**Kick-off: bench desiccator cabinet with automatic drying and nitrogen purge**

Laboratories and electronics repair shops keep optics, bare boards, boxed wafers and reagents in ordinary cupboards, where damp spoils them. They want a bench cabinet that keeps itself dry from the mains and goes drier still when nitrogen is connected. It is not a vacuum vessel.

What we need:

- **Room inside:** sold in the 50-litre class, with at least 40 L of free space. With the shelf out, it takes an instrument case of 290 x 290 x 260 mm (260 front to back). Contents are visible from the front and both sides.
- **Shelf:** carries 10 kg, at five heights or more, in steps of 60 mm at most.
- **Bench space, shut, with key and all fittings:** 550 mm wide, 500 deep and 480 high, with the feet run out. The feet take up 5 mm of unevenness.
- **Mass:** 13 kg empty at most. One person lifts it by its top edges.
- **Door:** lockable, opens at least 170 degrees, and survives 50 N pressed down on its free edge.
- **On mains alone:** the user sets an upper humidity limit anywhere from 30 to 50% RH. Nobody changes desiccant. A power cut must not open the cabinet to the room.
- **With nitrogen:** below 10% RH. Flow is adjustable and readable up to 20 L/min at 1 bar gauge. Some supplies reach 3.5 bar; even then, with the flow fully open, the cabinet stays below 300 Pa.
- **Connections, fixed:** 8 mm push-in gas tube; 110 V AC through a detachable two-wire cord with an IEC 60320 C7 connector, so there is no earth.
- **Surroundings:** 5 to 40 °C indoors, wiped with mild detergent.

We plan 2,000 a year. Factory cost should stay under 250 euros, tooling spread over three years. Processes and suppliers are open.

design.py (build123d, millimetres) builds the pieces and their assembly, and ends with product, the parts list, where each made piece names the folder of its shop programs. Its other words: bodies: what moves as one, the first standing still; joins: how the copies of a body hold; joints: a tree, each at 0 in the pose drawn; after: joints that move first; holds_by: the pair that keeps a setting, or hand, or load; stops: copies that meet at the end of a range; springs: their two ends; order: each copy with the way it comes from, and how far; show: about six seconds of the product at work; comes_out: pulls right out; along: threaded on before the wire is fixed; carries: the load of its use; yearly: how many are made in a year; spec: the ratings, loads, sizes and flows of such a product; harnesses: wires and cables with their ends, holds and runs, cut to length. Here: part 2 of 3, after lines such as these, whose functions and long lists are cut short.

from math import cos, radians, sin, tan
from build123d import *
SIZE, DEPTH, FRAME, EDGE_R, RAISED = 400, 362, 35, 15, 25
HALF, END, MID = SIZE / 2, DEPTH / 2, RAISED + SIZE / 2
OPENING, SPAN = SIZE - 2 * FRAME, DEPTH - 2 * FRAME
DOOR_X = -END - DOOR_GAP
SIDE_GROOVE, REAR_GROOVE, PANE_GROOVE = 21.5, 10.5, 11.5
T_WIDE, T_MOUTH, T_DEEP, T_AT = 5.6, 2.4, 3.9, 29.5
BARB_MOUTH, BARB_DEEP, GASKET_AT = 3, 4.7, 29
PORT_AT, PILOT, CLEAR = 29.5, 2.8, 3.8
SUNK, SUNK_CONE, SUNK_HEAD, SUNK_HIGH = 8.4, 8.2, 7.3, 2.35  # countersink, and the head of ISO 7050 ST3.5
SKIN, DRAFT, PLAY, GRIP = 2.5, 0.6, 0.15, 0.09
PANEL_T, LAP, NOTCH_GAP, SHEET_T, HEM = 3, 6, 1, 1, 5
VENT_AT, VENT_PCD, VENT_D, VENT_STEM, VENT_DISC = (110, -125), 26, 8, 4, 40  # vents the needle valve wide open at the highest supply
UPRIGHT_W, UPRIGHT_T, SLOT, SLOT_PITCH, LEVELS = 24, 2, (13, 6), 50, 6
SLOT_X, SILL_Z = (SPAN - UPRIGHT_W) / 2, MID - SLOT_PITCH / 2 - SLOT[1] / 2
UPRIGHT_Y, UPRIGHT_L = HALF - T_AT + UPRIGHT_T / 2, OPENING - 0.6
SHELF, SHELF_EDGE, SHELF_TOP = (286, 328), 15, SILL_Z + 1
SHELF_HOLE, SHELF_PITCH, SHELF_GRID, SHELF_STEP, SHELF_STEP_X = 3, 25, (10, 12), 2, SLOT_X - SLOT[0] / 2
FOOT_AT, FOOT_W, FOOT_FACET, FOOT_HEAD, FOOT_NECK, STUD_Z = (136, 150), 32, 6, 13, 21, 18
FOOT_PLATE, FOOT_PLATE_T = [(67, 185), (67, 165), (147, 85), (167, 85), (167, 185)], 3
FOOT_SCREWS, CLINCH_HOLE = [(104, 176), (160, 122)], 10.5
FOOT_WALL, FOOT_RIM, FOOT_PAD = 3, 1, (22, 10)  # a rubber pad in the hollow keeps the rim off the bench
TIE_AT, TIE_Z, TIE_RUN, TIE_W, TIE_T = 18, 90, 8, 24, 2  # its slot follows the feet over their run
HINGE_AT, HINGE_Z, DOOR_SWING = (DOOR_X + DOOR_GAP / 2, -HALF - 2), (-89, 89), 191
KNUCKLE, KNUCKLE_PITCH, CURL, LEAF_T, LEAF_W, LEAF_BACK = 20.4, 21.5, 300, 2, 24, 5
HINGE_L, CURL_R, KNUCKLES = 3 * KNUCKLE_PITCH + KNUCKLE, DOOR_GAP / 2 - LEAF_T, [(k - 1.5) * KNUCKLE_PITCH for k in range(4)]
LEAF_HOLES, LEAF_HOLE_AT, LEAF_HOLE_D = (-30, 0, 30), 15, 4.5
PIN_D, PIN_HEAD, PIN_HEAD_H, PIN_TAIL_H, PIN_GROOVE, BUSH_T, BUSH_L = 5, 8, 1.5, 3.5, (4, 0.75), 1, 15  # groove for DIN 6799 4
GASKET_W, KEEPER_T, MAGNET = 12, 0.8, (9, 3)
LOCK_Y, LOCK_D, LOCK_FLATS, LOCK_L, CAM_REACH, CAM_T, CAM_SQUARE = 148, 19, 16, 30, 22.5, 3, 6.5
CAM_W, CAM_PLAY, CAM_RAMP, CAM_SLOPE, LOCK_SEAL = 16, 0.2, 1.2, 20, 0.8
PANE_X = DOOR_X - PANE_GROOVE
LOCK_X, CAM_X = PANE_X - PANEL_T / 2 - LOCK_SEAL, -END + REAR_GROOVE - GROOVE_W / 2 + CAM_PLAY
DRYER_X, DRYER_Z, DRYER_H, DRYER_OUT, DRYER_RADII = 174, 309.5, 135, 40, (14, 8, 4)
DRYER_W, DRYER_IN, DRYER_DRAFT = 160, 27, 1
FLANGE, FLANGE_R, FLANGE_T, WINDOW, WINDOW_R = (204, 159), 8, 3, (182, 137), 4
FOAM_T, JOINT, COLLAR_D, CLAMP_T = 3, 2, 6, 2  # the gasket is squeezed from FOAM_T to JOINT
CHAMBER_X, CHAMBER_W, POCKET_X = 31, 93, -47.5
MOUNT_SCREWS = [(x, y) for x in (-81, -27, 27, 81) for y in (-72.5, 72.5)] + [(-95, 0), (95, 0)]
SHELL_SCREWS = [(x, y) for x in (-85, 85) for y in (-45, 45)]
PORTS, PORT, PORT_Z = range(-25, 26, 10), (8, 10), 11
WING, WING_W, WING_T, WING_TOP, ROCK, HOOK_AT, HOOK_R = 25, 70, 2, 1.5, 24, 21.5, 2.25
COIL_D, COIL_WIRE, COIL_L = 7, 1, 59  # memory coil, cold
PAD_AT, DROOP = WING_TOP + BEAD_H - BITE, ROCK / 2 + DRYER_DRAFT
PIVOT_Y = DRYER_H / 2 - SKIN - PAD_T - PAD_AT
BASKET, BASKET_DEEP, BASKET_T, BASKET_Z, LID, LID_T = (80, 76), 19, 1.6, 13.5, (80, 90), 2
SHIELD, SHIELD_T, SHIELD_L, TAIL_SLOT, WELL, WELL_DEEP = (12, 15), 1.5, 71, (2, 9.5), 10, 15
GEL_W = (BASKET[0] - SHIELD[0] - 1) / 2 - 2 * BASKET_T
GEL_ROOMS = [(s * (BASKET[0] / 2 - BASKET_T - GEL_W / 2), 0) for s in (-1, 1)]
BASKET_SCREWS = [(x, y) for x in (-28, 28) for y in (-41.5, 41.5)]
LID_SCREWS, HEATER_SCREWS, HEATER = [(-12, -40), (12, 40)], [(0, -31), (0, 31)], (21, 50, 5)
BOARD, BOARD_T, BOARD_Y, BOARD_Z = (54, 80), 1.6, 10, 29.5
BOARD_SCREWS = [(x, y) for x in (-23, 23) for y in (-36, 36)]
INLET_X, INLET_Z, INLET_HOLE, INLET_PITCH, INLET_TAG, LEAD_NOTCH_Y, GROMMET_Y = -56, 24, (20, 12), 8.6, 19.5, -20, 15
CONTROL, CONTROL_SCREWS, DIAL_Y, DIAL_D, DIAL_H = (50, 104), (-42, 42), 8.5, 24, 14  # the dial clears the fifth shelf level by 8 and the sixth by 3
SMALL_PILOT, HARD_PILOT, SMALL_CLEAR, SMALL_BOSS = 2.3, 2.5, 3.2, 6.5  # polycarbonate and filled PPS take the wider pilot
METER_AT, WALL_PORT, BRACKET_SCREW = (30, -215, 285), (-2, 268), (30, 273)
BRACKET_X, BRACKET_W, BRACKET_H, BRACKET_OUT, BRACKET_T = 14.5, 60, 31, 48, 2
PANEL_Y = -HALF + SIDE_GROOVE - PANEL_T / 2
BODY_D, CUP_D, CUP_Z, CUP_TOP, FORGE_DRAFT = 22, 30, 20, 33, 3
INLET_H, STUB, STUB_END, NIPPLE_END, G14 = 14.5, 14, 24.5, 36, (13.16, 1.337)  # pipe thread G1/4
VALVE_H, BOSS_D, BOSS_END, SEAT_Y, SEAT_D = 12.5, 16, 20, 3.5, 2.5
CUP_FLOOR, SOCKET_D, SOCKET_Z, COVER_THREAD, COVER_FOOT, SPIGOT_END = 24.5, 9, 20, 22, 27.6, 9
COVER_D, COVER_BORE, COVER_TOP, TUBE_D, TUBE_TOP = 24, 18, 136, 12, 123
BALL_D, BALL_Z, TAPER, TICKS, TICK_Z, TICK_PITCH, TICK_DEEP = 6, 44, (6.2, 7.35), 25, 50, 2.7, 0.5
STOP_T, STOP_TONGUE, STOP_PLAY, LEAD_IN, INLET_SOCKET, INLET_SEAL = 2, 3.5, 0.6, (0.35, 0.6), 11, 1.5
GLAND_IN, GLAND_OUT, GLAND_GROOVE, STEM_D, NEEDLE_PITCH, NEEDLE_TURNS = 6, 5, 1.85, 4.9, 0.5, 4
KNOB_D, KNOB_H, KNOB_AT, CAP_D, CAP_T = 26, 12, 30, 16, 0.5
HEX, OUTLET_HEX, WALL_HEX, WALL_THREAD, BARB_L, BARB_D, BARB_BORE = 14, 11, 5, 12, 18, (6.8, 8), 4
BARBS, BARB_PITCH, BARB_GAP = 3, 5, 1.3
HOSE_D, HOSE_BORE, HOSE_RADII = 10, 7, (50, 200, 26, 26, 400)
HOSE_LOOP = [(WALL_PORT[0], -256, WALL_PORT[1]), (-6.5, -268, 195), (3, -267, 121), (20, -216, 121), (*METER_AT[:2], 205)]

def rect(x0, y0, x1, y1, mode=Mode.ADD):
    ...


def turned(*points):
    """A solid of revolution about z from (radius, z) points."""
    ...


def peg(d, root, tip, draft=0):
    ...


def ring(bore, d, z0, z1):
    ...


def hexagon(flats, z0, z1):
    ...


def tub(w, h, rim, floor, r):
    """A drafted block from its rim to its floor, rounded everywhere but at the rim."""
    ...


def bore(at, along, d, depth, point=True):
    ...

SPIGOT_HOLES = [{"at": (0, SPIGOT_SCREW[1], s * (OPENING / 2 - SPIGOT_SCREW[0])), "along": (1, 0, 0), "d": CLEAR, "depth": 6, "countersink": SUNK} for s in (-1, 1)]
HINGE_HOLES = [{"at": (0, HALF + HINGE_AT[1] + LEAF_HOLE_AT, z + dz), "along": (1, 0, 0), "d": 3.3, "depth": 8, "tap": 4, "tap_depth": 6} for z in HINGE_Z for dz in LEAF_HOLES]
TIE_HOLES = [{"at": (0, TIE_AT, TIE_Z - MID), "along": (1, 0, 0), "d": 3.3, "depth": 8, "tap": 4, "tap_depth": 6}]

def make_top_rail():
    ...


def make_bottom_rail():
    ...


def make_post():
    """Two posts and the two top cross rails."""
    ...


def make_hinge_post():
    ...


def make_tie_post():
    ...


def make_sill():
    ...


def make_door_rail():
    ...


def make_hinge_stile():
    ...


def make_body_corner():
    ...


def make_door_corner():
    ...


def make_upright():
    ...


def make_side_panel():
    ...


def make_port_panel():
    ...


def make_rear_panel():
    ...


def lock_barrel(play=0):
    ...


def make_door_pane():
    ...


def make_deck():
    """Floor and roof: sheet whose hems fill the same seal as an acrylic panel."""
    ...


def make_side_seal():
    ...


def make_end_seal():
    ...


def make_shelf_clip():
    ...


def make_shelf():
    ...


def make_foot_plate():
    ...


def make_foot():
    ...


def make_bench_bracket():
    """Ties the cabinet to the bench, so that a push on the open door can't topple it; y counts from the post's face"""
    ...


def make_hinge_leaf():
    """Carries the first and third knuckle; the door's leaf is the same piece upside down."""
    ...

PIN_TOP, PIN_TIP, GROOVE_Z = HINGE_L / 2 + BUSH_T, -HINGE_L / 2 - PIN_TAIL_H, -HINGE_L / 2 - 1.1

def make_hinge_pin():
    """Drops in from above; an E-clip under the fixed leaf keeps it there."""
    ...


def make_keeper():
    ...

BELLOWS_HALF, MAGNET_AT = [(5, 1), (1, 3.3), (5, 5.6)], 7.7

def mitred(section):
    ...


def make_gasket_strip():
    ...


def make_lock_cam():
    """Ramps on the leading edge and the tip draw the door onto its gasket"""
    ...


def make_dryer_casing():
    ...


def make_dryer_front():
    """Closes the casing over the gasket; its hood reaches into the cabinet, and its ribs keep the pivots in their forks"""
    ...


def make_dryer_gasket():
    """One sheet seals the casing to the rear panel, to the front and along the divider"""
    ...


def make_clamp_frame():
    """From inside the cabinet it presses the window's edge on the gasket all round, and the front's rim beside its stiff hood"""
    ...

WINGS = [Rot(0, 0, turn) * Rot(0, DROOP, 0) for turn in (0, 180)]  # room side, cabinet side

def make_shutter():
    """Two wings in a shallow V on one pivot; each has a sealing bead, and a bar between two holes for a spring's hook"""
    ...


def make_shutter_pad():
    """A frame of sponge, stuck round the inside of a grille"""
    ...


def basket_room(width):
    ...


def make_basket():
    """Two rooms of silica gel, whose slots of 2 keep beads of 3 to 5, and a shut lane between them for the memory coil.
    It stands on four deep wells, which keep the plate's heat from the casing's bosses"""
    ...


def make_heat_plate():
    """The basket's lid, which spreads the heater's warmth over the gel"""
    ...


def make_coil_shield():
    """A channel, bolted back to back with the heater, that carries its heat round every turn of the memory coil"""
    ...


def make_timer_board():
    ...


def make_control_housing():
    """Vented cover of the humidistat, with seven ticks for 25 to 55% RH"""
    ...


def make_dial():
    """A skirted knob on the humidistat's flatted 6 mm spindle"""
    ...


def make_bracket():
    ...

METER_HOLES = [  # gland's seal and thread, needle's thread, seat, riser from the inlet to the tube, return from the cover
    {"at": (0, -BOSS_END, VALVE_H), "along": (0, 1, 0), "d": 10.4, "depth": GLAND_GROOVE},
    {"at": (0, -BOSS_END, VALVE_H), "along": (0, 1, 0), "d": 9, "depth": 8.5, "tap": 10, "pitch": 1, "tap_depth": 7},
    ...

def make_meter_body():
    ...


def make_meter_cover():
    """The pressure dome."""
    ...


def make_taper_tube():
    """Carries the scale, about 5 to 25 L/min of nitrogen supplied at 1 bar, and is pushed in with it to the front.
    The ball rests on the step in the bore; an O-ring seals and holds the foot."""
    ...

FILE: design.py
def make_ball_stop():
    """Stands on the tube, captive under the cover's roof, with a tongue in the bore; gas passes on both sides"""
    with BuildPart() as part:
        with BuildSketch():
            rect(-7.6, 0, 7.6, COVER_TOP - 3 - TUBE_TOP - STOP_PLAY)
            rect(-3.2, -STOP_TONGUE, 3.2, 0)
        extrude(amount=STOP_T / 2, both=True)
    return part.part


NEEDLE_TIP = [(0.6, -2.4), (SEAT_D / 2, 0), (1.75, 1.85), (1.75, 8), (2.6, 8), (3, 8.4), (3, 15.5)]  # z counts from the seat
KNURL_D, NEEDLE_KNURL, NEEDLE_END = 4.6, 30.5, 39

def make_needle():
    r, knurl = STEM_D / 2, KNURL_D / 2
    return turned((0, NEEDLE_TIP[0][1]), *NEEDLE_TIP, (r, NEEDLE_TIP[-1][1]), (r, NEEDLE_KNURL), (knurl, NEEDLE_KNURL),
                  (knurl, NEEDLE_END - 0.5), (knurl - 0.5, NEEDLE_END), (0, NEEDLE_END))


GLAND_LINE = [(4.3, -GLAND_IN), (5, 0.7 - GLAND_IN), (5, -GLAND_GROOVE), (4, -GLAND_GROOVE), (4, 0)]
STEM_GROOVE = (7.3, 1.5, 3.5)


def make_gland():
    """Seals the needle's stem, and stops its thread when fully open"""
    with BuildPart() as part:
        add(hexagon(HEX, 0, GLAND_OUT))
        add(turned((0, -GLAND_IN), *GLAND_LINE, (0, 0)))
        Hole(2.5)
        add(peg(*STEM_GROOVE), mode=Mode.SUBTRACT)
    return part.part


KNOB_BORE = {"at": (0, 0, 1), "along": (0, 0, 1), "d": KNURL_D - 0.1, "depth": NEEDLE_END - KNOB_AT - 1}  # grips the needle's knurl


def knob_moulding():
    with BuildPart() as part:
        with BuildSketch() as lobes:
            Circle(KNOB_D / 2)
            with PolarLocations(KNOB_D / 2 + 5.2, 6):
                Circle(7, mode=Mode.SUBTRACT)
            fillet(lobes.vertices(), 1.5)
        extrude(amount=KNOB_H)
        draft(part.faces().filter_by(Axis.Z, reverse=True), Plane.XY, 1)
        add(peg(18, 0, KNOB_H - 3, 1), mode=Mode.SUBTRACT)
        add(peg(9.5, KNOB_H - 2, 1, 1))
        add(peg(KNURL_D - 0.5, 0, NEEDLE_END - KNOB_AT, 1), mode=Mode.SUBTRACT)
        add(peg(CAP_D + 0.3, KNOB_H - CAP_T, KNOB_H + 1), mode=Mode.SUBTRACT)
    return part.part


def make_knob():
    with BuildPart() as part:
        add(knob_moulding())
        bore(**KNOB_BORE)
    return part.part


def make_knob_cap():
    return peg(CAP_D, 0, CAP_T)


def barb_line(z):
    """Square-backed barbs for a hose of 7 bore, from the tip back to the hexagon at z."""
    root, crest, back = BARB_D[0] / 2, BARB_D[1] / 2, BARB_PITCH - BARB_GAP
    tooth = [(root, 0), (crest, back - 0.2), (crest, back), (root, back)]
    return [*[(r, z + BARB_L - k * BARB_PITCH - at) for k in range(BARBS) for r, at in tooth], (root, z)]


OUTLET_SOCKET, OUTLET_TAPPED = SPIGOT_END - BRACKET_T + 1.1, 6.5
WALL_LINE = [(3.3, -WALL_THREAD), (4, 0.7 - WALL_THREAD), (4, -BRACKET_T), (3.3, -BRACKET_T), (3.3, 0)]


def barbed(hex_length):
    with BuildPart() as part:
        add(hexagon(HEX, 0, hex_length))
        add(turned((0, hex_length + BARB_L), *barb_line(hex_length), (0, hex_length)))
    return part.part


def make_outlet_barb():
    """Screws onto the meter's outlet and clamps it to the bracket."""
    with BuildPart() as part:
        add(barbed(OUTLET_HEX))
        add(peg(9, 0, OUTLET_SOCKET), mode=Mode.SUBTRACT)
        add(peg(10, 0, OUTLET_TAPPED), mode=Mode.SUBTRACT)
        Hole(BARB_BORE / 2)
    return part.part


def make_wall_fitting():
    with BuildPart() as part:
        add(barbed(WALL_HEX))
        add(turned((0, -WALL_THREAD), *WALL_LINE, (0, 0)))
        Hole(BARB_BORE / 2)
    return part.part


# ---------------------------------------------------------------- bought parts
def screw(d, length, head, high, point=0):
    return turned((0, -length), (d / 10 if point else d * 0.4, -length), (d / 2, (point or d / 8) - length), (d / 2, 0), (head / 2, 0),
                  (head / 2, high * 0.45), (head * 0.3, high), (0, high))


def tapping(d, length):
    return screw(d, length, 1.9 * d, 0.83 * d, 0.8 * d)


def sunk_screw(length):
    rim = (SUNK_CONE - SUNK_HEAD) / 2
    return turned((0, -length), (0.35, -length), (1.75, 2.8 - length), (1.75, -SUNK_HIGH), (SUNK_HEAD / 2, -rim), (SUNK_HEAD / 2, 0), (0, 0))


def nut(d, flats, high):
    with BuildPart() as part:
        add(hexagon(flats, 0, high))
        Hole(d / 2)
    return part.part


def o_ring(inside, cord):
    with BuildPart() as part:
        Torus((inside + cord) / 2, cord / 2)
    return part.part


def make_foot_stud():
    with BuildPart() as part:
        add(hexagon(13, 0, 5.3))
        add(peg(8, 0, -25))
    return part.part


def make_foot_pad():
    return peg(FOOT_PAD[0], 0, -FOOT_PAD[1], 10)


def make_hinge_bush():
    inner, outer = PIN_D / 2 + 0.05, CURL_R + LEAF_T
    return turned((inner, BUSH_T), (outer, BUSH_T), (outer, 0), (CURL_R, 0), (CURL_R, -BUSH_L), (inner, -BUSH_L))


def make_pin_clip():
    with BuildPart() as part:
        add(ring(PIN_GROOVE[0], 9, 0, 0.7))
        Box(5, 3.3, 2, align=(Align.MIN, Align.CENTER, Align.CENTER), mode=Mode.SUBTRACT)
    return part.part


def make_clinch_nut():
    shank = (CLINCH_HOLE + GRIP) / 2
    return turned((4, -2.2), (shank, -2.2), (shank, 0), (6.35, 0), (6.35, 5.5), (4, 5.5))


def make_magnet_strip():
    with BuildSketch() as section, Locations((0, MAGNET_AT)):
        Rectangle(*MAGNET)
    return mitred(section.sketch)


CAM_AT = CAM_X - LOCK_X


def make_lock_body():
    with BuildPart() as part:
        extrude(lock_barrel(), LOCK_L)
        add(peg(23, 0, -3, 20))
        Hole(6)
    return part.part


def make_key():
    with BuildPart() as part:
        with BuildSketch(Plane.YZ):
            rect(-2.5, -6, 2.5, 17)
            with Locations((0, -13)):
                RectangleRounded(22, 18, 7)
            with Locations((0, -17)):
                Circle(2, mode=Mode.SUBTRACT)
        extrude(amount=1, both=True)
    return part.part


def make_lock_plug():
    with BuildPart() as part:
        add(peg(11.9, -3, LOCK_L))
        add(peg(14, LOCK_L, CAM_AT))
        with Locations((0, 0, CAM_AT)):
            Box(CAM_SQUARE, CAM_SQUARE, 2 * CAM_T - 0.4)
        add(peg(4, CAM_AT + CAM_T, CAM_AT - 7), mode=Mode.SUBTRACT)
        with Locations((0, 0, 7)):
            Box(2.1, 5.1, 20, mode=Mode.SUBTRACT)
    return part.part


def make_hygrometer():
    with BuildPart() as part:
        add(tub(58, 36, 0, 14, 3))
        Box(40, 20, 1, mode=Mode.SUBTRACT)
    return part.part


def make_relief_valve():
    r = VENT_STEM / 2
    return turned((0, 2), (r, 2), (VENT_DISC / 2, 0.5), (VENT_DISC / 2, 0), (r, 0), (r, -PANEL_T), (r + 0.6, -PANEL_T), (r - 0.6, -PANEL_T - 3), (0, -PANEL_T - 3))


def make_silica_gel():
    return basket_room(GEL_W)


def make_heater():
    with BuildPart() as part:
        for w, h, t in (HEATER, (7, 69, 2)):
            Box(w, h, t, align=(Align.CENTER, Align.CENTER, Align.MIN))
        with Locations(*HEATER_SCREWS):
            Hole(SMALL_CLEAR / 2)
    return part.part


def make_mains_inlet():
    """IEC 60320 C8; z points into the casing."""
    w, h = INLET_HOLE[0] - 0.2, INLET_HOLE[1] - 0.2
    with BuildPart() as part:
        with BuildSketch():
            RectangleRounded(30, 20, 2)
        extrude(amount=-5)
        with BuildSketch(Plane.XZ):
            half = [(w / 2, 0), (w / 2, SKIN + 0.05), (w / 2 + 0.6, SKIN + 0.05), (w / 2, 7), (w / 2, 15)]
            Polygon(*half, *[(-x, z) for x, z in half[::-1]], align=None)
        extrude(amount=h / 2, both=True)
        with GridLocations(INLET_PITCH, 0, 2, 1):
            add(ring(2.4, 9, -5, 11), mode=Mode.SUBTRACT)
            with Locations((0, 0, INLET_TAG - 2.5)):
                Box(2.8, 0.8, 5)
    return part.part


def make_humidistat():
    """z counts toward the cabinet from the dial's rim."""
    face = -1 - SKIN
    with BuildPart() as part:
        with Locations((0, -14, face - 7)):
            Box(30, 58, 14)
        add(peg(10, face, face + 8))
        add(peg(6.1, face - 6, face + 8), mode=Mode.SUBTRACT)
    return part.part


def make_spindle(less=0):
    with BuildPart() as part:
        add(peg(6 - less, -SKIN - 7, DIAL_H - 2))
        with Locations((0, -3, DIAL_H)):
            Box(6, 3, 18, mode=Mode.SUBTRACT)
    return part.part


def make_grommet():
    return turned((1.5, 1.5), (4.5, 1.5), (4.5, 0), (3, 0), (3, -FLANGE_T), (4.5, -FLANGE_T), (4.5, -FLANGE_T - 1.5), (1.5, -FLANGE_T - 1.5))


def make_memory_coil():
    reach = COIL_ENDS[0].Z - DRYER_Z - 0.2
    with BuildPart() as part:
        add(ring(COIL_D - 2 * COIL_WIRE, COIL_D, -COIL_L / 2, COIL_L / 2))
        for s in (-1, 1):
            with Locations((0, 0, s * COIL_L / 2)):
                Box(COIL_D - COIL_WIRE, 1.2 * COIL_WIRE, COIL_WIRE)
            add(peg(0.9 * COIL_WIRE, s * COIL_L / 2, s * (reach - HOOK_R)))
            with Locations((0, 0, s * reach)):
                Torus(HOOK_R, COIL_WIRE / 2, rotation=(0, 90, 0))
    return part.part


def make_return_spring():
    return ring(SPRING_D - 2 * SPRING_WIRE, SPRING_D, 0, SPRING_L)


def make_push_in_fitting():
    """G1/4 female to 8 mm tube; it tightens a flat seal between its floor and the nipple's faced end."""
    with BuildPart() as part:
        add(hexagon(17, 0, 9.5))
        add(turned((0, 9.5), (8.5, 9.5), (8.5, 24), (7.5, 26), (0, 26)))
        add(turned((0, 0), (G14[0] / 2, 0), (G14[0] / 2, INLET_SOCKET), (3, INLET_SOCKET), (3, 12), (4, 12), (4, 22), (6, 22), (6, 26), (0, 26)), mode=Mode.SUBTRACT)
    return part.part


def make_release_ring():
    return turned((4.1, 23), (6, 23), (6, 28), (8.5, 28), (8.5, 30), (8, 30.5), (4.1, 30.5))


def make_hose():
    """Its ends are stretched over the barbs."""
    ends = [WALL_FITTING * Pos(0, 0, WALL_HEX), OUTLET * Pos(0, 0, OUTLET_HEX)]
    swell = (BARB_D[1] - GRIP - HOSE_BORE) / 2
    with BuildPart() as part:
        with BuildLine() as path:
            FilletPolyline(ends[0].position, *HOSE_LOOP, ends[1].position, radius=HOSE_RADII)
        for r, mode in ((HOSE_D / 2, Mode.ADD), (HOSE_BORE / 2, Mode.SUBTRACT)):
            with BuildSketch(Plane(ends[0])):
                Circle(r)
            sweep(path=path.wire(), mode=mode)
            with Locations(*ends):
                add(turned((0, 0), (r + swell, 0), (r + swell, BARB_L), (r - swell, BARB_L + 6), (0, BARB_L + 6)), mode=mode)
    return part.part


# ---------------------------------------------------------------- places
def sides(x, turn):
    """The four sides of a square frame across the cabinet: upright, bottom, upright, top."""
    return [Pos(x, 0, MID) * Rot(0, 0, turn) * Rot(90 * k, 0, 0) * Pos(0, -HALF, 0) for k in range(4)]


ALONG_X, FACING, FLIP = Plane.YZ.location, Plane.XZ.location, Rot(0, 180, 0)
FRONT, REAR, DOOR = sides(-END, 0), sides(END, 180), sides(DOOR_X, 180)
CORNER = Pos(0, 0, -HALF) * ALONG_X
RAILS = [Pos(0, 0, MID) * Rot(over, 0, 0) * Rot(0, 0, turn) * Pos(0, -HALF, 0) * CORNER for over in (0, 180) for turn in (0, 180)]
FOOT_PLATES = [Pos(0, 0, RAISED - FOOT_PLATE_T / 2) * Rot(a, b, 0) for a in (0, 180) for b in (0, 180)]
QUARTERS = [(sx, sy) for sy in (1, -1) for sx in (1, -1)]
FEET, STUD = [Pos(sx * FOOT_AT[0], sy * FOOT_AT[1]) for sx, sy in QUARTERS], Pos(0, 0, STUD_Z) * FLIP
POSTS = [(-1, -1), (-1, 1), (1, 1), (1, -1)]
CLIPS = [Pos(sx * SLOT_X, sy * UPRIGHT_Y, SILL_Z) * Rot(0, 0, 90 + 90 * sy) for sx, sy in POSTS]
GASKETS = [side * Pos(0, GASKET_AT, 0) * Rot(0, 0, 90) for side in DOOR]
HINGES = [Pos(*HINGE_AT, MID + z) for z in HINGE_Z]
LEAVES = HINGES + [hinge * FLIP for hinge in HINGES]
LOCK = Pos(LOCK_X, LOCK_Y, MID) * ALONG_X
REAR_PANEL = Pos(END - REAR_GROOVE, 0, MID) * ALONG_X
DRYER = Pos(DRYER_X, 0, DRYER_Z) * ALONG_X
HOOD = DRYER * Pos(0, 0, -JOINT)
PIVOTS = [Pos(DRYER_X, CHAMBER_X, DRYER_Z) * Rot(over, 0, 0) * Pos(0, 0, PIVOT_Y) for over in (0, 180)]
SHUTTERS = [pivot * Rot(0, -ROCK / 2, 0) for pivot in PIVOTS]
COIL_ENDS = [(shutter * WINGS[0] * Pos(HOOK_AT, 0, WING_TOP - WING_T / 2)).position for shutter in SHUTTERS]
SPRING_ENDS = [(shutter * WINGS[1] * Pos(HOOK_AT, 0, WING_TOP - WING_T - 1.15)).position for shutter in SHUTTERS]
SPRING_D, SPRING_WIRE, SPRING_L = 5.5, 0.6, round(SPRING_ENDS[0].Z - SPRING_ENDS[1].Z, 1)
GEL = DRYER * Pos(CHAMBER_X, 0, BASKET_Z)
TIMER = DRYER * Pos(POCKET_X, BOARD_Y, BOARD_Z) * FLIP
INLET = DRYER * Pos(INLET_X, -DRYER_H / 2, 0) * Rot(-DRYER_DRAFT, 0, 0) * Pos(0, 0, INLET_Z) * Rot(-90, 0, 0)
DIAL = HOOD * Pos(POCKET_X, DIAL_Y, -DRYER_IN - 1) * FLIP
METER = Pos(*METER_AT)
VALVE = METER * Pos(0, SEAT_Y, VALVE_H) * FACING
GLAND = VALVE * Pos(0, 0, SEAT_Y + BOSS_END)
PUSH_IN = METER * Pos(NIPPLE_END + INLET_SEAL - INLET_SOCKET, 0, INLET_H) * ALONG_X * Rot(0, 0, 30)
OUTLET = METER * Pos(0, 0, -BRACKET_T) * FLIP * Rot(0, 0, 30)
WALL_FITTING, BRACKET_BOLT = (Pos(x, PANEL_Y - BRACKET_T, z) * FACING for x, z in (WALL_PORT, BRACKET_SCREW))
INSIDE, SEATED = Pos(0, 0, -BRACKET_T - PANEL_T) * FLIP, Pos(0, 0, (SUNK_CONE - SUNK) / 2)


def driven(hole):
    return Plane(hole["at"], z_dir=-Vector(hole["along"])).location


if __name__ == "__main__":
    top_rail, bottom_rail, post, sill, corner = make_top_rail(), make_bottom_rail(), make_post(), make_sill(), make_body_corner()
    door_rail, door_corner, upright, deck, clip = make_door_rail(), make_door_corner(), make_upright(), make_deck(), make_shelf_clip()
    side_seal, end_seal, keeper, gasket, magnet = make_side_seal(), make_end_seal(), make_keeper(), make_gasket_strip(), make_magnet_strip()
    foot_plate, foot, stud, clinch_nut = make_foot_plate(), make_foot(), make_foot_stud(), make_clinch_nut()
    leaf, pin, shutter, pad = make_hinge_leaf(), make_hinge_pin(), make_shutter(), make_shutter_pad()
    decks = [Pos(0, 0, MID) * Rot(over, 0, 0) * Pos(0, 0, SIDE_GROOVE - HALF) * Rot(over, 0, 0) for over in (0, 180)]
    walls = [Pos(0, s * (HALF - SIDE_GROOVE), MID) * FACING for s in (-1, 1)]
    pane = Pos(PANE_X, 0, MID) * ALONG_X
    assembly = Compound(children=[
        *[at * bottom_rail for at in RAILS[:2]],  # Bottom rail
        *[at * top_rail for at in RAILS[2:]],  # Top rail
        FRONT[0] * make_hinge_post(),  # Hinge post-1
        REAR[0] * make_tie_post(),  # Tie post-1
        *[at * post for at in (FRONT[2], REAR[2])],  # Post
        *[at * post for at in (FRONT[3], REAR[3])],  # Cross rail
        *[at * sill for at in (FRONT[1], REAR[1])],  # Sill
        *[at * CORNER * corner for at in FRONT + REAR],  # Body corner
        *[at * driven(hole) * SEATED * sunk_screw(13) for at in FRONT + REAR + DOOR for hole in SPIGOT_HOLES],  # Corner screw
        *[at * CORNER * Pos(PORT_AT, PORT_AT) * FLIP * SEATED * sunk_screw(50) for at in FRONT + REAR],  # Rail screw
        *[at * Pos(FRAME, T_AT) * upright for at in FRONT[::2] + REAR[::2]],  # Upright
        *[at * deck for at in decks],  # Deck
        walls[0] * make_port_panel(),  # Port panel-1
        walls[1] * make_side_panel(),  # Side panel-1
        REAR_PANEL * make_rear_panel(),  # Rear panel-1
        *[at * side_seal for at in decks + walls],  # Side seal
        *[at * end_seal for at in (REAR_PANEL, pane)],  # End seal
        REAR_PANEL * Pos(*VENT_AT, PANEL_T / 2) * make_relief_valve(),  # Relief valve-1
        *[at * foot_plate for at in FOOT_PLATES],  # Foot plate
        *[Pos(sx * x, sy * y, RAISED - FOOT_PLATE_T) * FLIP * tapping(3.5, 9.5) for sx, sy in QUARTERS for x, y in FOOT_SCREWS],  # Plate screw
        *[at * Pos(0, 0, RAISED) * clinch_nut for at in FEET],  # Clinch nut
        *[at * foot for at in FEET],  # Foot
        *[at * STUD * stud for at in FEET],  # Foot stud
        *[at * Pos(0, 0, FOOT_HEAD - FOOT_WALL) * make_foot_pad() for at in FEET],  # Foot pad
        Pos(END, HALF - TIE_AT, 0) * Rot(0, 0, -90) * make_bench_bracket(),  # Bench bracket-1
        Pos(END + TIE_T, HALF - TIE_AT, TIE_Z) * ALONG_X * screw(4, 6, 7.6, 2.2),  # Tie screw-1
        *[at * clip for at in CLIPS],  # Shelf clip
        Pos(0, 0, SHELF_TOP) * make_shelf(),  # Shelf-1
        *[at * Pos(-KEEPER_T, GASKET_AT, GASKET_W / 2) * ALONG_X * keeper for at in FRONT],  # Keeper
        *[at * door_rail for at in (DOOR[0], DOOR[1], DOOR[3])],  # Door rail
        DOOR[2] * make_hinge_stile(),  # Hinge stile-1
        *[at * CORNER * door_corner for at in DOOR],  # Door corner
        pane * make_door_pane(),  # Door pane-1
        *[at * gasket for at in GASKETS],  # Gasket strip
        *[at * magnet for at in GASKETS],  # Magnet strip
        *[at * leaf for at in LEAVES],  # Hinge leaf
        *[at * pin for at in HINGES],  # Hinge pin
        *[at * Pos(0, 0, z + KNUCKLE / 2) * make_hinge_bush() for at in HINGES for z in KNUCKLES],  # Hinge bush
        *[at * Pos(0, 0, GROOVE_Z) * Rot(0, 0, 90) * make_pin_clip() for at in HINGES],  # Pin clip
        *[at * Pos(CURL_R, LEAF_HOLE_AT, z) * Rot(0, -90, 0) * screw(4, 6, 7.6, 2.2) for at in LEAVES for z in LEAF_HOLES],  # Hinge screw
        LOCK * make_lock_body(),  # Lock body-1
        LOCK * make_lock_plug(),  # Lock plug-1
        LOCK * make_key(),  # Key-1
        LOCK * Pos(0, 0, LOCK_SEAL / 2) * ring(LOCK_D, 23, -0.5, 0.5),  # Lock seal-1
        LOCK * Pos(0, 0, LOCK_SEAL + PANEL_T) * ring(LOCK_D + 0.2, 26, 0, 1),  # Lock washer-1
        LOCK * Pos(0, 0, LOCK_SEAL + PANEL_T + 1) * nut(LOCK_D, 22, 4),  # Lock nut-1
        LOCK * Pos(0, 0, CAM_AT) * make_lock_cam(),  # Lock cam-1
        LOCK * Pos(0, 0, CAM_AT + CAM_T) * ring(4.3, 9, 0, 0.8),  # Cam washer-1
        LOCK * Pos(0, 0, CAM_AT + CAM_T + 0.8) * screw(4, 8, 7.6, 2.2),  # Cam screw-1
        pane * Pos(0, 130, PANEL_T / 2) * make_hygrometer(),  # Hygrometer-1
        DRYER * make_dryer_casing(),  # Dryer casing-1
        HOOD * make_dryer_front(),  # Dryer front-1
        DRYER * Pos(0, 0, -(FOAM_T + JOINT) / 2) * make_dryer_gasket(),  # Dryer gasket-1
        HOOD * Pos(0, 0, -PANEL_T - CLAMP_T) * make_clamp_frame(),  # Clamp frame-1
        *[HOOD * Pos(x, y, -PANEL_T - CLAMP_T) * FLIP * tapping(2.9, 9.5) for x, y in MOUNT_SCREWS],  # Mount screw
        *[HOOD * Pos(x, y, -FLANGE_T) * FLIP * tapping(2.9, 9.5) for x, y in SHELL_SCREWS],  # Shell screw
        *[HOOD * Pos(POCKET_X, y) * tapping(2.9, 9.5) for y in CONTROL_SCREWS],  # Shell screw
        *[at * shutter for at in SHUTTERS],  # Shutter
        *[at * Rot(0, 0, turn) * Rot(0, DRYER_DRAFT, 0) * Pos(PORT_Z, 0, PAD_AT) * pad for at in PIVOTS for turn in (0, 180)],  # Shutter pad
        Pos(COIL_ENDS[0].X, CHAMBER_X, DRYER_Z) * make_memory_coil(),  # Memory coil-1
        Pos(SPRING_ENDS[0].X, CHAMBER_X, DRYER_Z - SPRING_L / 2) * make_return_spring(),  # Return spring-1
        GEL * make_basket(),  # Basket-1
        *[GEL * Pos(*at) * make_silica_gel() for at in GEL_ROOMS],  # Silica gel
        GEL * Pos(0, 0, -LID_T) * make_heat_plate(),  # Heat plate-1
        GEL * Rot(90, 0, 0) * make_coil_shield(),  # Coil shield-1
        GEL * Pos(0, 0, -LID_T) * FLIP * make_heater(),  # Heater-1
        *[GEL * Pos(x, y, SHIELD_T) * screw(3, 10, 5.6, 2.4) for x, y in HEATER_SCREWS],  # Heater screw
        *[GEL * Pos(x, y, -LID_T - 2) * FLIP * nut(3, 5.5, 3.7) for x, y in HEATER_SCREWS],  # Heater nut
        *[GEL * Pos(x, y, -LID_T) * FLIP * tapping(2.9, 9.5) for x, y in LID_SCREWS],  # Lid screw
        *[GEL * Pos(x, y, WELL_DEEP - BASKET_T) * FLIP * tapping(2.9, 9.5) for x, y in BASKET_SCREWS],  # Basket screw
        TIMER * make_timer_board(),  # Timer board-1
        *[TIMER * Pos(x, y, BOARD_T) * tapping(2.9, 9.5) for x, y in BOARD_SCREWS],  # Board screw
        INLET * make_mains_inlet(),  # Mains inlet-1
        HOOD * Pos(POCKET_X, 0) * make_control_housing(),  # Control housing-1
        HOOD * Pos(POCKET_X, GROMMET_Y) * make_grommet(),  # Grommet-1
        DIAL * make_humidistat(),  # Humidistat-1
        DIAL * make_spindle(),  # Spindle-1
        DIAL * Pos(0, 0, -1) * nut(10, 14, 2.5),  # Bush nut-1
        DIAL * make_dial(),  # Dial-1
        Pos(BRACKET_X, PANEL_Y, METER_AT[2]) * make_bracket(),  # Bracket-1
        BRACKET_BOLT * INSIDE * Pos(0, 0, 0.8) * screw(4, 10, 7.6, 2.2),  # Bracket screw-1
        BRACKET_BOLT * INSIDE * ring(4.3, 9, 0, 0.8),  # Bracket washer-1
        BRACKET_BOLT * nut(4, 7, 3.2),  # Bracket nut-1
        WALL_FITTING * make_wall_fitting(),  # Wall fitting-1
        WALL_FITTING * Pos(0, 0, -BRACKET_T / 2) * o_ring(7, 2.5),  # Wall O-ring-1
        WALL_FITTING * INSIDE * ring(8.4, 16, 0, 1.6),  # Wall washer-1
        WALL_FITTING * INSIDE * Pos(0, 0, 1.6) * nut(8, 13, 4),  # Wall nut-1
        METER * make_meter_body(),  # Meter body-1
        METER * make_taper_tube(),  # Taper tube-1
        METER * Pos(0, 0, CUP_FLOOR - 2) * o_ring(6.5, 1.5),  # Tube O-ring-1
        METER * Pos(0, 0, BALL_Z) * Sphere(BALL_D / 2),  # Ball float-1
        METER * Pos(0, 0, TUBE_TOP) * ALONG_X * make_ball_stop(),  # Ball stop-1
        METER * make_meter_cover(),  # Meter cover-1
        METER * Pos(0, 0, CUP_TOP - 0.6) * o_ring(22, 1.5),  # Cover O-ring-1
        VALVE * make_needle(),  # Needle-1
        GLAND * Pos(0, 0, sum(STEM_GROOVE[1:]) / 2) * o_ring(4.5, 1.5),  # Stem O-ring-1
        GLAND * make_gland(),  # Gland-1
        GLAND * Pos(0, 0, -GLAND_GROOVE / 2) * o_ring(8, 1.5),  # Gland O-ring-1
        VALVE * Pos(0, 0, KNOB_AT) * Rot(0, 0, 25) * make_knob(),  # Knob-1
        VALVE * Pos(0, 0, KNOB_AT + KNOB_H - CAP_T) * make_knob_cap(),  # Knob cap-1
        PUSH_IN * make_push_in_fitting(),  # Push-in fitting-1
        PUSH_IN * ring(6, 11, INLET_SOCKET - INLET_SEAL, INLET_SOCKET),  # Inlet washer-1
        PUSH_IN * make_release_ring(),  # Release ring-1
        OUTLET * make_outlet_barb(),  # Outlet barb-1
        OUTLET * Pos(0, 0, OUTLET_SOCKET - 0.6) * o_ring(5.5, 1.5),  # Outlet O-ring-1
        Pos() * make_hose(),  # Hose-1
    ])


# ---------------------------------------------------------------- the product
def each(name, *numbers):
    return [f"{name}-{n}" for n in numbers]


def upto(name, last, first=1):
    return each(name, *range(first, last + 1))


def one(*names):
    return [f"{name}-1" for name in names]


def made(material, finish, *names, **more):
    return {name: {"folder": name.lower().replace(" ", "_"), "material": material, "finish": finish, **more} for name in names}


def bought(what, material, finish, grams, **more):
    return {"bought": what, "material": material, "finish": finish, "grams": grams, **more}


def thread(male, d, pitch, z0, z1):
    return {"male": male, "d": d, "pitch": pitch, "from": [0, 0, z0], "to": [0, 0, z1]}


def tapped(holes):
    return [{"male": False, "d": h["tap"], "pitch": h.get("pitch", 0.7), "from": h["at"], "to": Vector(h["at"]) + Vector(h["along"]) * h["tap_depth"]}
            for h in holes if "tap" in h]


def put(copies, way=None, travel=40, **more):
    return {"put": [copies] if isinstance(copies, str) else copies, **({"from": way, "travel": travel} if way else {}), **more}


def group(name, *steps):
    return {"group": name, "steps": list(steps)}


def sealed(name, sheet, seal):
    return group(name, put(sheet), put(seal, in_place="wound"))  # the moulded loop is stretched over the edge


def cornered(name, rail, near, far):
    return group(name, put(rail), put(near, NEAR), put(far, FAR))


def stuck(pad, lift, out):
    return put(pad, path=[[0, 0, 5 * lift], [30 * out, 0, 0]])


def in_dryer(x, y, z):
    return (DRYER * Pos(x, y, z)).position


UP, DOWN, LEFT, RIGHT, NEAR, FAR = [0, 0, 1], [0, 0, -1], [-1, 0, 0], [1, 0, 0], [0, -1, 0], [0, 1, 0]
ALLOY, SATIN, GREY, STAINLESS = "aluminium 6063-T6", "anodised aluminium", "#aeb2b5 plastic", "stainless steel 304"
BALL_RISE = TUBE_TOP - STOP_TONGUE - BALL_D / 2 - BALL_Z
INTO_KNUCKLE = [[0, 0, BUSH_L + 1], [0, -30, 0]]

product = {
    "name": "Automatic desiccator cabinet, 50 L, with nitrogen purge",
    "yearly": 2000,
    "pieces": {
        **made(ALLOY, SATIN, "Top rail", "Bottom rail", "Post", "Sill", "Door rail", "Upright"),
        **made(ALLOY, SATIN, "Cross rail", folder="post"),
        **made(ALLOY, SATIN, "Hinge post", "Hinge stile", threads=tapped(HINGE_HOLES)),
        **made(ALLOY, SATIN, "Tie post", threads=tapped(TIE_HOLES)),
        **made("ABS", GREY, "Body corner", "Door corner"),
        **made("acrylic", "clear", "Side panel", "Port panel", "Rear panel", "Door pane", "Ball stop"),
        **made("steel DC01", "#c9ccce paint", "Deck", "Foot plate", "Bench bracket"),
        **made("structural steel S355", "#a5adb1 paint", "Bracket"),
        **made("rubber EPDM", "grey rubber", "Side seal", "End seal"),
        **made("PA6", GREY, "Foot"),
        **made(STAINLESS, "stainless steel", "Shelf", "Shelf clip", "Hinge leaf", "Hinge pin", "Lock cam"),
        **made("stainless steel 430", "stainless steel", "Keeper"),
        **made("TPE", "#6f7376 plastic", "Gasket strip"),
        **made("PC V0", "#aeb0ab plastic", "Dryer casing"),
        **made("PC-ABS V0", "#aeb0ab plastic", "Dryer front", "Control housing"),
        **made("PBT-GF30 V0", "black plastic", "Shutter"),
        **made("PPS-GF40", "#6b5a45 plastic", "Basket"),
        **made("foam", "black foam", "Dryer gasket", "Shutter pad"),  # soft closed-cell silicone sponge, 35 kPa at a quarter's squeeze
        **made("aluminium 5052-H32", "aluminium", "Heat plate", "Clamp frame", "Knob cap"),
        **made(ALLOY, "aluminium", "Coil shield"),
        **made(STAINLESS, "stainless steel", "Return spring"),
        **made("FR4", "green plastic", "Timer board"),
        **made("PA6", "black plastic", "Dial", "Knob"),
        **made("PC", "clear", "Taper tube"),
        **made("PC", "clear", "Meter cover", threads=[thread(True, COVER_THREAD, 1, COVER_FOOT, CUP_TOP - 1.2)]),
        **made("brass CW617N", "chrome", "Meter body", threads=[
            *tapped(METER_HOLES), thread(False, COVER_THREAD, 1, CUP_TOP - 1.2, CUP_FLOOR + 1.5), thread(True, 10, 1, 1.5 - SPIGOT_END, -1.6),
            {"male": True, "d": G14[0], "pitch": G14[1], "from": [NIPPLE_END, 0, INLET_H], "to": [STUB_END + 2, 0, INLET_H]}]),
        **made("brass C360", "brass", "Needle", threads=[thread(True, 6, NEEDLE_PITCH, 8, 15.5)]),
        **made("brass C360", "nickel", "Gland", threads=[thread(True, 10, 1, -GLAND_IN, -GLAND_GROOVE)]),
        **made("brass C360", "nickel", "Outlet barb", threads=[thread(False, 10, 1, 0, OUTLET_TAPPED)]),
        **made("brass C360", "nickel", "Wall fitting", threads=[thread(True, 8, 1, -WALL_THREAD, -3)]),
        "Corner screw": bought("countersunk tapping screw ISO 7050 ST3.5 x 13", STAINLESS, "stainless steel", 0.8, threads=[thread(True, 3.5, -1.3, -SUNK_HIGH, -13)]),
        "Rail screw": bought("countersunk tapping screw ISO 7050 ST3.5 x 50", STAINLESS, "stainless steel", 2.8, threads=[thread(True, 3.5, -1.3, -SUNK_HIGH, -50)]),
        **{name: {"bought": size, "material": STAINLESS, "finish": "stainless steel"} for name, size in {
            "Plate screw": "TAPPING 3.5x9.5", **{f"{use} screw": "TAPPING 2.9x9.5" for use in ("Basket", "Lid", "Mount", "Shell", "Board")},
            "Pin clip": "DIN6799 4", "Heater screw": "ISO7045 M3x10", "Hinge screw": "ISO7380 M4x6", "Tie screw": "ISO7380 M4x6", "Cam screw": "ISO7380 M4x8",
            "Bracket screw": "ISO7380 M4x10", "Foot stud": "ISO4017 M8x25", "Cam washer": "ISO7089 M4", "Bracket nut": "ISO4032 M4",
            "Wall nut": "ISO4035 M8x1", "Ball float": "BALL 6"}.items()},
        **{name: {"bought": size} for name, size in {
            "Foot pad": "FOOT 22x10", "Bracket washer": "NYLON M4", "Wall washer": "NYLON M8", "Wall O-ring": "ORING 7x2.5", "Tube O-ring": "ORING 6.5x1.5",
            "Cover O-ring": "ORING 22x1.5", "Stem O-ring": "ORING 4.5x1.5", "Gland O-ring": "ORING 8x1.5", "Outlet O-ring": "ORING 5.5x1.5"}.items()},
        "Clinch nut": bought("self-clinching nut M8", "steel", "zinc steel", 4, threads=[thread(False, 8, 1.25, 5.5, -2.2)]),
        "Hinge bush": bought("flanged acetal bush 5 x 6 x 15, flange 10 x 1", "acetal (POM)", "black plastic", 0.3),
        "Magnet strip": bought("flexible ferrite magnet strip 9 x 3, pull 35 N/m through 0.5", "rubber", "black rubber", 32),  # ferrite bound in rubber
        "Lock body": bought("sealed cam lock 19 x 30, quarter turn, IP65, O-ring on its plug", "zinc", "chrome", 35, threads=[thread(True, LOCK_D, 1, 0, LOCK_L)]),
        "Lock plug": bought("sealed cam lock 19 x 30, quarter turn, IP65, O-ring on its plug", "zinc", "chrome", 22, threads=[thread(False, 4, 0.7, CAM_AT + CAM_T - 0.2, CAM_AT - 7)]),
        "Lock seal": bought("EPDM washer 19 x 23 x 1", "rubber EPDM", "black rubber", 0.2),
        "Lock washer": bought("nylon washer 19.2 x 26 x 1", "PA6", "white plastic", 0.3),
        "Lock nut": bought("cam lock nut M19 x 1", "steel", "zinc steel", 4, threads=[thread(False, LOCK_D, 1, 0, 4)]),
        "Key": bought("cam lock key", "brass", "nickel", 7),
        "Hygrometer": bought("self-adhesive digital hygrometer, 1 to 99% RH, with its cell", "ABS", "white plastic", 25),
        "Relief valve": bought("silicone umbrella valve 40, 40 Shore A, opens at 100 Pa, passes 120 L/min at 180 Pa", "silicone", "grey rubber", 1.6),
        "Silica gel": bought("silica gel beads 3 to 5", "silica gel", "#e0a040 plastic", 27),
        "Heater": bought("PTC heater 110 V 20 W, self-limiting at 120 C, double insulated, with thermal fuse 142 C", "aluminium", "aluminium", 18),
        "Heater nut": bought("all-metal lock nut DIN 980 M3", STAINLESS, "stainless steel", 0.4, threads=[thread(False, 3, 0.5, 0, 3.7)]),
        "Memory coil": bought("nickel-titanium shape memory spring 7 x 1, 22 turns, 12 N at 42 long above 70 C, 3.5 N at 59 long cold",
                              "nickel-titanium", "stainless steel", 2.5, flexible=True),
        "Mains inlet": bought("snap-in mains inlet IEC 60320 C8, 250 V 2.5 A", "PA6", "black plastic", 6),
        "Humidistat": bought("humidistat switch 25 to 55% RH, with leads", "PBT", "white plastic", 25, threads=[thread(True, 10, 0.75, -1 - SKIN, 7 - SKIN)]),
        "Spindle": bought("humidistat switch 25 to 55% RH, with leads", "brass", "brass", 4),
        "Bush nut": bought("panel nut M10 x 0.75, 14 across flats", "brass", "nickel", 2, threads=[thread(False, 10, 0.75, 0, 2.5)]),
        "Grommet": bought("rubber grommet 3 x 6 x 3", "rubber", "black rubber", 0.3),
        "Push-in fitting": bought("push-in fitting G1/4 female x 8", "brass", "brass", 28, threads=[thread(False, *G14, 0, INLET_SOCKET)]),
        "Inlet washer": bought("nylon sealing washer 6 x 11 x 1.5, for the floor of a G1/4 socket", "PA6", "white plastic", 0.1),
        "Release ring": bought("push-in fitting G1/4 female x 8", "acetal (POM)", "#3f6fd8 plastic", 1),
        "Hose": bought("clear soft PVC hose 10 x 7", "PVC", "clear", 18, flexible=True, tube=HOSE_D),  # plasticised, not rigid PVC
    },
    "bodies": {
        "cabinet": [],
        "door": [*upto("Door rail", 3), *upto("Door corner", 4), *upto("Corner screw", 24, 17), *upto("Gasket strip", 4), *upto("Magnet strip", 4), "End seal-2",
                 *each("Hinge leaf", 3, 4), *upto("Hinge screw", 12, 7), *each("Hinge bush", 2, 4, 6, 8),
                 *one("Hinge stile", "Door pane", "Lock body", "Lock seal", "Lock washer", "Lock nut", "Hygrometer")],
        "plug": one("Lock plug", "Lock cam", "Cam washer", "Cam screw"),
        "key": one("Key"),
        "upper shutter": ["Shutter-1"],
        "lower shutter": ["Shutter-2"],
        "dial": one("Dial", "Spindle"),
        "needle": one("Needle", "Knob", "Knob cap"),
        "ball": one("Ball float"),
    },
    "joins": [
        *[[f"{a}-{n}", f"{b}-{n}", how] for n in range(1, 5) for a, b, how in (
            ("Foot", "Foot stud", "overmould"), ("Foot pad", "Foot", "glue"), ("Clinch nut", "Foot plate", "press"), ("Shelf clip", "Upright", "rests"))],
        *[["Shelf-1", clip_copy, "rests"] for clip_copy in upto("Shelf clip", 4)],
        # keepers, pads, hygrometer and knob cap are held by adhesive film
        *[[a, b, "glue"] for a, b in zip(upto("Keeper", 4), one("Hinge post", "Sill", "Post", "Cross rail"))],
        *[[a, b, "snap"] for a, b in zip(upto("Gasket strip", 4), ["Door rail-1", "Door rail-2", "Hinge stile-1", "Door rail-3"])],
        *[[f"Gasket strip-{n}", f"Gasket strip-{n % 4 + 1}", "weld"] for n in range(1, 5)],
        *[[a, b, "glue"] for a, b in zip(upto("Shutter pad", 4), 2 * one("Dryer casing", "Dryer front"))],
        ["Hygrometer-1", "Door pane-1", "glue"], ["Relief valve-1", "Rear panel-1", "snap"], ["Mains inlet-1", "Dryer casing-1", "snap"],
        ["Dial-1", "Spindle-1", "press"], ["Knob-1", "Needle-1", "press"], ["Knob cap-1", "Knob-1", "glue"],
        ["Hose-1", "Outlet barb-1", "press"], ["Hose-1", "Wall fitting-1", "press"],  # stretched over the barbs
    ],
    "joints": [
        # it swings freely when open; shut, the gasket's magnets hold it on the keepers
        {"name": "door", "type": "hinge", "on": "cabinet", "moves": "door", "at": [*HINGE_AT, MID], "axis": UP, "range": [0, DOOR_SWING], "after": {"lock": 90}, "holds_by": "hand"},
        {"name": "lock", "type": "hinge", "on": "door", "moves": "plug", "at": LOCK.position, "axis": LEFT, "range": [0, 90], "holds_by": one("Lock body", "Lock plug")},
        {"name": "key", "type": "slide", "on": "plug", "moves": "key", "at": LOCK.position, "axis": LEFT, "range": [0, 25], "comes_out": True},
        *[{"name": name, "type": "hinge", "on": "cabinet", "moves": name, "at": at.position, "axis": axis, "range": [0, ROCK], "holds_by": "load"}
          for name, at, axis in zip(("upper shutter", "lower shutter"), SHUTTERS, (FAR, NEAR))],
        {"name": "dial", "type": "hinge", "on": "cabinet", "moves": "dial", "at": DIAL.position, "axis": RIGHT, "range": [-135, 135], "holds_by": one("Humidistat", "Spindle")},
        {"name": "valve", "type": "screw", "on": "cabinet", "moves": "needle", "at": VALVE.position, "axis": NEAR, "pitch": NEEDLE_PITCH,
         "range": [0, 360 * NEEDLE_TURNS], "holds_by": one("Stem O-ring", "Needle")},
        {"name": "float", "type": "slide", "on": "cabinet", "moves": "ball", "at": (METER * Pos(0, 0, BALL_Z)).position, "axis": UP, "range": [0, BALL_RISE], "holds_by": "load"},
    ],
    "stops": [{"joint": joint, "at": at, "between": [a, b]} for joint, at, a, b in (
        ("door", 0, "Gasket strip-1", "Keeper-3"), ("door", DOOR_SWING, "Hinge stile-1", "Hinge post-1"),
        ("upper shutter", 0, "Shutter-1", "Shutter pad-1"), ("upper shutter", ROCK, "Shutter-1", "Shutter pad-2"),
        ("lower shutter", 0, "Shutter-2", "Shutter pad-3"), ("lower shutter", ROCK, "Shutter-2", "Shutter pad-4"),
        ("valve", 0, "Needle-1", "Meter body-1"), ("valve", 360 * NEEDLE_TURNS, "Needle-1", "Gland-1"),
        ("float", 0, "Ball float-1", "Taper tube-1"), ("float", BALL_RISE, "Ball float-1", "Ball stop-1"), ("key", 0, "Key-1", "Lock plug-1"))],
    "springs": [{"copy": copy, "from": ["upper shutter", ends[0]], "to": ["lower shutter", ends[1]]}
                for copy, ends in (("Return spring-1", SPRING_ENDS), ("Memory coil-1", COIL_ENDS))],

    "order": [
        # bottom frame round the floor; the seals' ribs are soaped, and all butt joints of frame and door are bedded in neutral silicone
        put("Sill-2"), put("Body corner-6", NEAR), put("Body corner-5", FAR), put(upto("Bottom rail", 2), LEFT),
        sealed("floor", "Deck-1", "Side seal-1"), put("@floor", LEFT, 320),
        cornered("front sill", "Sill-1", "Body corner-1", "Body corner-2"), put("@front sill", LEFT),
        put(each("Rail screw", 1, 2), LEFT, 60), put(each("Rail screw", 5, 6), RIGHT, 60),
        # each foot is moulded on its stud and screwed home; it can be run out 8 for levelling
        *[step for n in range(1, 5) for step in (
            group(f"plate {n}", put(f"Foot plate-{n}"), put(f"Clinch nut-{n}", UP)), put(f"@plate {n}", DOWN), put(each("Plate screw", 2 * n - 1, 2 * n), DOWN),
            group(f"foot {n}", put(f"Foot stud-{n}"), put(f"Foot-{n}", DOWN), put(f"Foot pad-{n}", DOWN)), put(f"@foot {n}", DOWN))],
        # posts, panels and top frame
        put(["Hinge post-1", "Tie post-1", *upto("Post", 2)], UP), put(upto("Upright", 4), UP, 340),
        sealed("near wall", "Port panel-1", "Side seal-3"), put("@near wall", UP, 350),
        sealed("far wall", "Side panel-1", "Side seal-4"), put("@far wall", UP, 350),
        sealed("rear wall", "Rear panel-1", "End seal-1"), put("@rear wall", UP, 350),
        group("top frame", put("Cross rail-2"), put("Body corner-7", NEAR), put("Body corner-8", FAR), put(upto("Top rail", 2), LEFT),
              sealed("roof", "Deck-2", "Side seal-2"), put("@roof", LEFT, 320),
              cornered("lintel", "Cross rail-1", "Body corner-4", "Body corner-3"), put("@lintel", LEFT),
              put(each("Rail screw", 3, 4), LEFT, 60), put(each("Rail screw", 7, 8), RIGHT, 60)),
        put("@top frame", UP), put(upto("Corner screw", 8), LEFT), put(upto("Corner screw", 16, 9), RIGHT), put("Relief valve-1", RIGHT),
        # dryer; the gel is poured, the return spring is stretched and hooked, and the inlet is bedded in silicone
        group("dryer", put("Control housing-1"), put(one("Humidistat", "Spindle"), RIGHT, 50), put("Bush nut-1", LEFT), put("Dial-1", LEFT),
              group("wall", put("Dryer front-1"), put("Grommet-1", RIGHT), stuck("Shutter pad-2", -1, 1), stuck("Shutter pad-4", 1, 1)),
              put("@wall", RIGHT), put(each("Shell screw", 5, 6), RIGHT),
              group("works", put("Dryer casing-1"), put("Mains inlet-1", DOWN), put("Timer board-1", LEFT), put(upto("Board screw", 4), LEFT, 50),
                    stuck("Shutter pad-1", -1, -1), stuck("Shutter pad-3", 1, -1), put("Basket-1", LEFT), put(upto("Basket screw", 4), LEFT, 50),
                    put(upto("Shutter", 2), LEFT), put("Memory coil-1", in_place="opened"), put(upto("Silica gel", 2), LEFT, 60),
                    group("lid", put("Heat plate-1"), put("Coil shield-1", RIGHT), put(upto("Heater screw", 2), RIGHT), put("Heater-1", LEFT), put(upto("Heater nut", 2), LEFT)),
                    put("@lid", LEFT, 60), put(upto("Lid screw", 2), LEFT, 50), put("Return spring-1", LEFT), put("Dryer gasket-1", LEFT)),
              put("@works", RIGHT), put(upto("Shell screw", 4), LEFT)),
        put("@dryer", RIGHT, 60), put("Clamp frame-1", LEFT, 50), put(upto("Mount screw", 10), LEFT),
        # purge set; the hose is pushed onto its barbs, not threaded
        put("Bracket-1", NEAR), put("Wall O-ring-1", NEAR), put("Wall fitting-1", NEAR, 70),
        put(one("Wall washer", "Bracket washer"), FAR), put(one("Wall nut", "Bracket screw"), FAR), put("Bracket nut-1", NEAR, 70),
        group("meter", put("Meter body-1"), put("Needle-1", NEAR),
              group("gland", put("Gland-1"), put("Stem O-ring-1", NEAR), put("Gland O-ring-1", FAR)), put("@gland", NEAR), put("Knob-1", NEAR), put("Knob cap-1", NEAR),
              group("tube", put("Taper tube-1"), put("Tube O-ring-1", DOWN)), put("@tube", UP), put("Ball float-1", UP, 100), put("Ball stop-1", UP),
              put("Cover O-ring-1", UP, 120), put("Meter cover-1", UP, 120), put("Inlet washer-1", RIGHT), put(one("Push-in fitting", "Release ring"), RIGHT)),
        put("@meter", UP), group("outlet", put("Outlet barb-1"), put("Outlet O-ring-1", UP)), put("@outlet", DOWN), put("Hose-1", in_place="threaded"),
        # keepers and shelf
        *[put(copy, LEFT) for copy in upto("Keeper", 4)],
        *[put(f"Shelf clip-{n}", [0, -sy, 0], turn={"at": [sx * SLOT_X, sy * UPRIGHT_Y, SILL_Z + SLOT[1]], "axis": [-sy, 0, 0], "angle": 90})
          for n, (sx, sy) in enumerate(POSTS, 1)],
        put("Shelf-1", path=[[0, 0, SHELF_STEP + 0.5], [-350, 0, 0]]),
        # door; hinge and cam screws have a nylon locking patch
        group("door", put("Door rail-2"), put("Door corner-2", NEAR), put("Door corner-1", FAR), put(one("Hinge stile", "Door rail"), UP),
              sealed("pane", "Door pane-1", "End seal-2"), put("@pane", UP, 350),
              cornered("door head", "Door rail-3", "Door corner-3", "Door corner-4"), put("@door head", UP), put(upto("Corner screw", 24, 17), RIGHT),
              group("gasket", *[step for n, way, side in ((1, UP, None), (2, FAR, RIGHT), (3, UP, RIGHT), (4, FAR, RIGHT)) for step in (
                  group(f"strip {n}", put(f"Gasket strip-{n}"), put(f"Magnet strip-{n}", way, 360)), put(f"@strip {n}", side))]),
              put("@gasket", RIGHT), put("Lock seal-1", LEFT), put(one("Lock body", "Lock plug"), LEFT, 60),
              *[put(copy, RIGHT) for copy in one("Lock washer", "Lock nut", "Lock cam", "Cam washer", "Cam screw", "Hygrometer")],
              put(each("Hinge leaf", 3, 4), RIGHT), put(upto("Hinge screw", 12, 7), RIGHT), put(each("Hinge bush", 2, 4, 6, 8), path=INTO_KNUCKLE)),
        put(each("Hinge leaf", 1, 2), LEFT), put(upto("Hinge screw", 6), LEFT), put(each("Hinge bush", 1, 3, 5, 7), path=INTO_KNUCKLE),
        # the door is hung locked: its cam is hooked into the groove, and the knuckles are swung together and pinned
        put("@door", turn={"at": [CAM_X, OPENING / 2, MID], "axis": DOWN, "angle": 2}, path=[[0, -8, 0], [-60, 0, 0]]),
        put(upto("Hinge pin", 2), path=[[0, 0, 90], [0, -30, 0]]), put(upto("Pin clip", 2), NEAR), put("Key-1", LEFT),
        # the user screws the bracket's foot to the bench
        put("Bench bracket-1", RIGHT), put("Tie screw-1", RIGHT),
    ],
    "show": [
        {"move": {"lock": 90}, "seconds": 0.5}, {"move": {"door": 110}, "seconds": 1.2}, {"move": {"dial": -90}, "seconds": 0.5},
        {"move": {"door": 0}, "seconds": 1.2}, {"move": {"lock": 0}, "seconds": 0.4}, {"move": {"valve": 900, "float": 45}, "seconds": 1.4},
        {"move": {"upper shutter": ROCK, "lower shutter": ROCK}, "seconds": 0.6}, {"move": {"upper shutter": 0, "lower shutter": 0}, "seconds": 0.6},
    ],
    "carries": [{"on": ["Shelf-1"], "newtons": 100}],
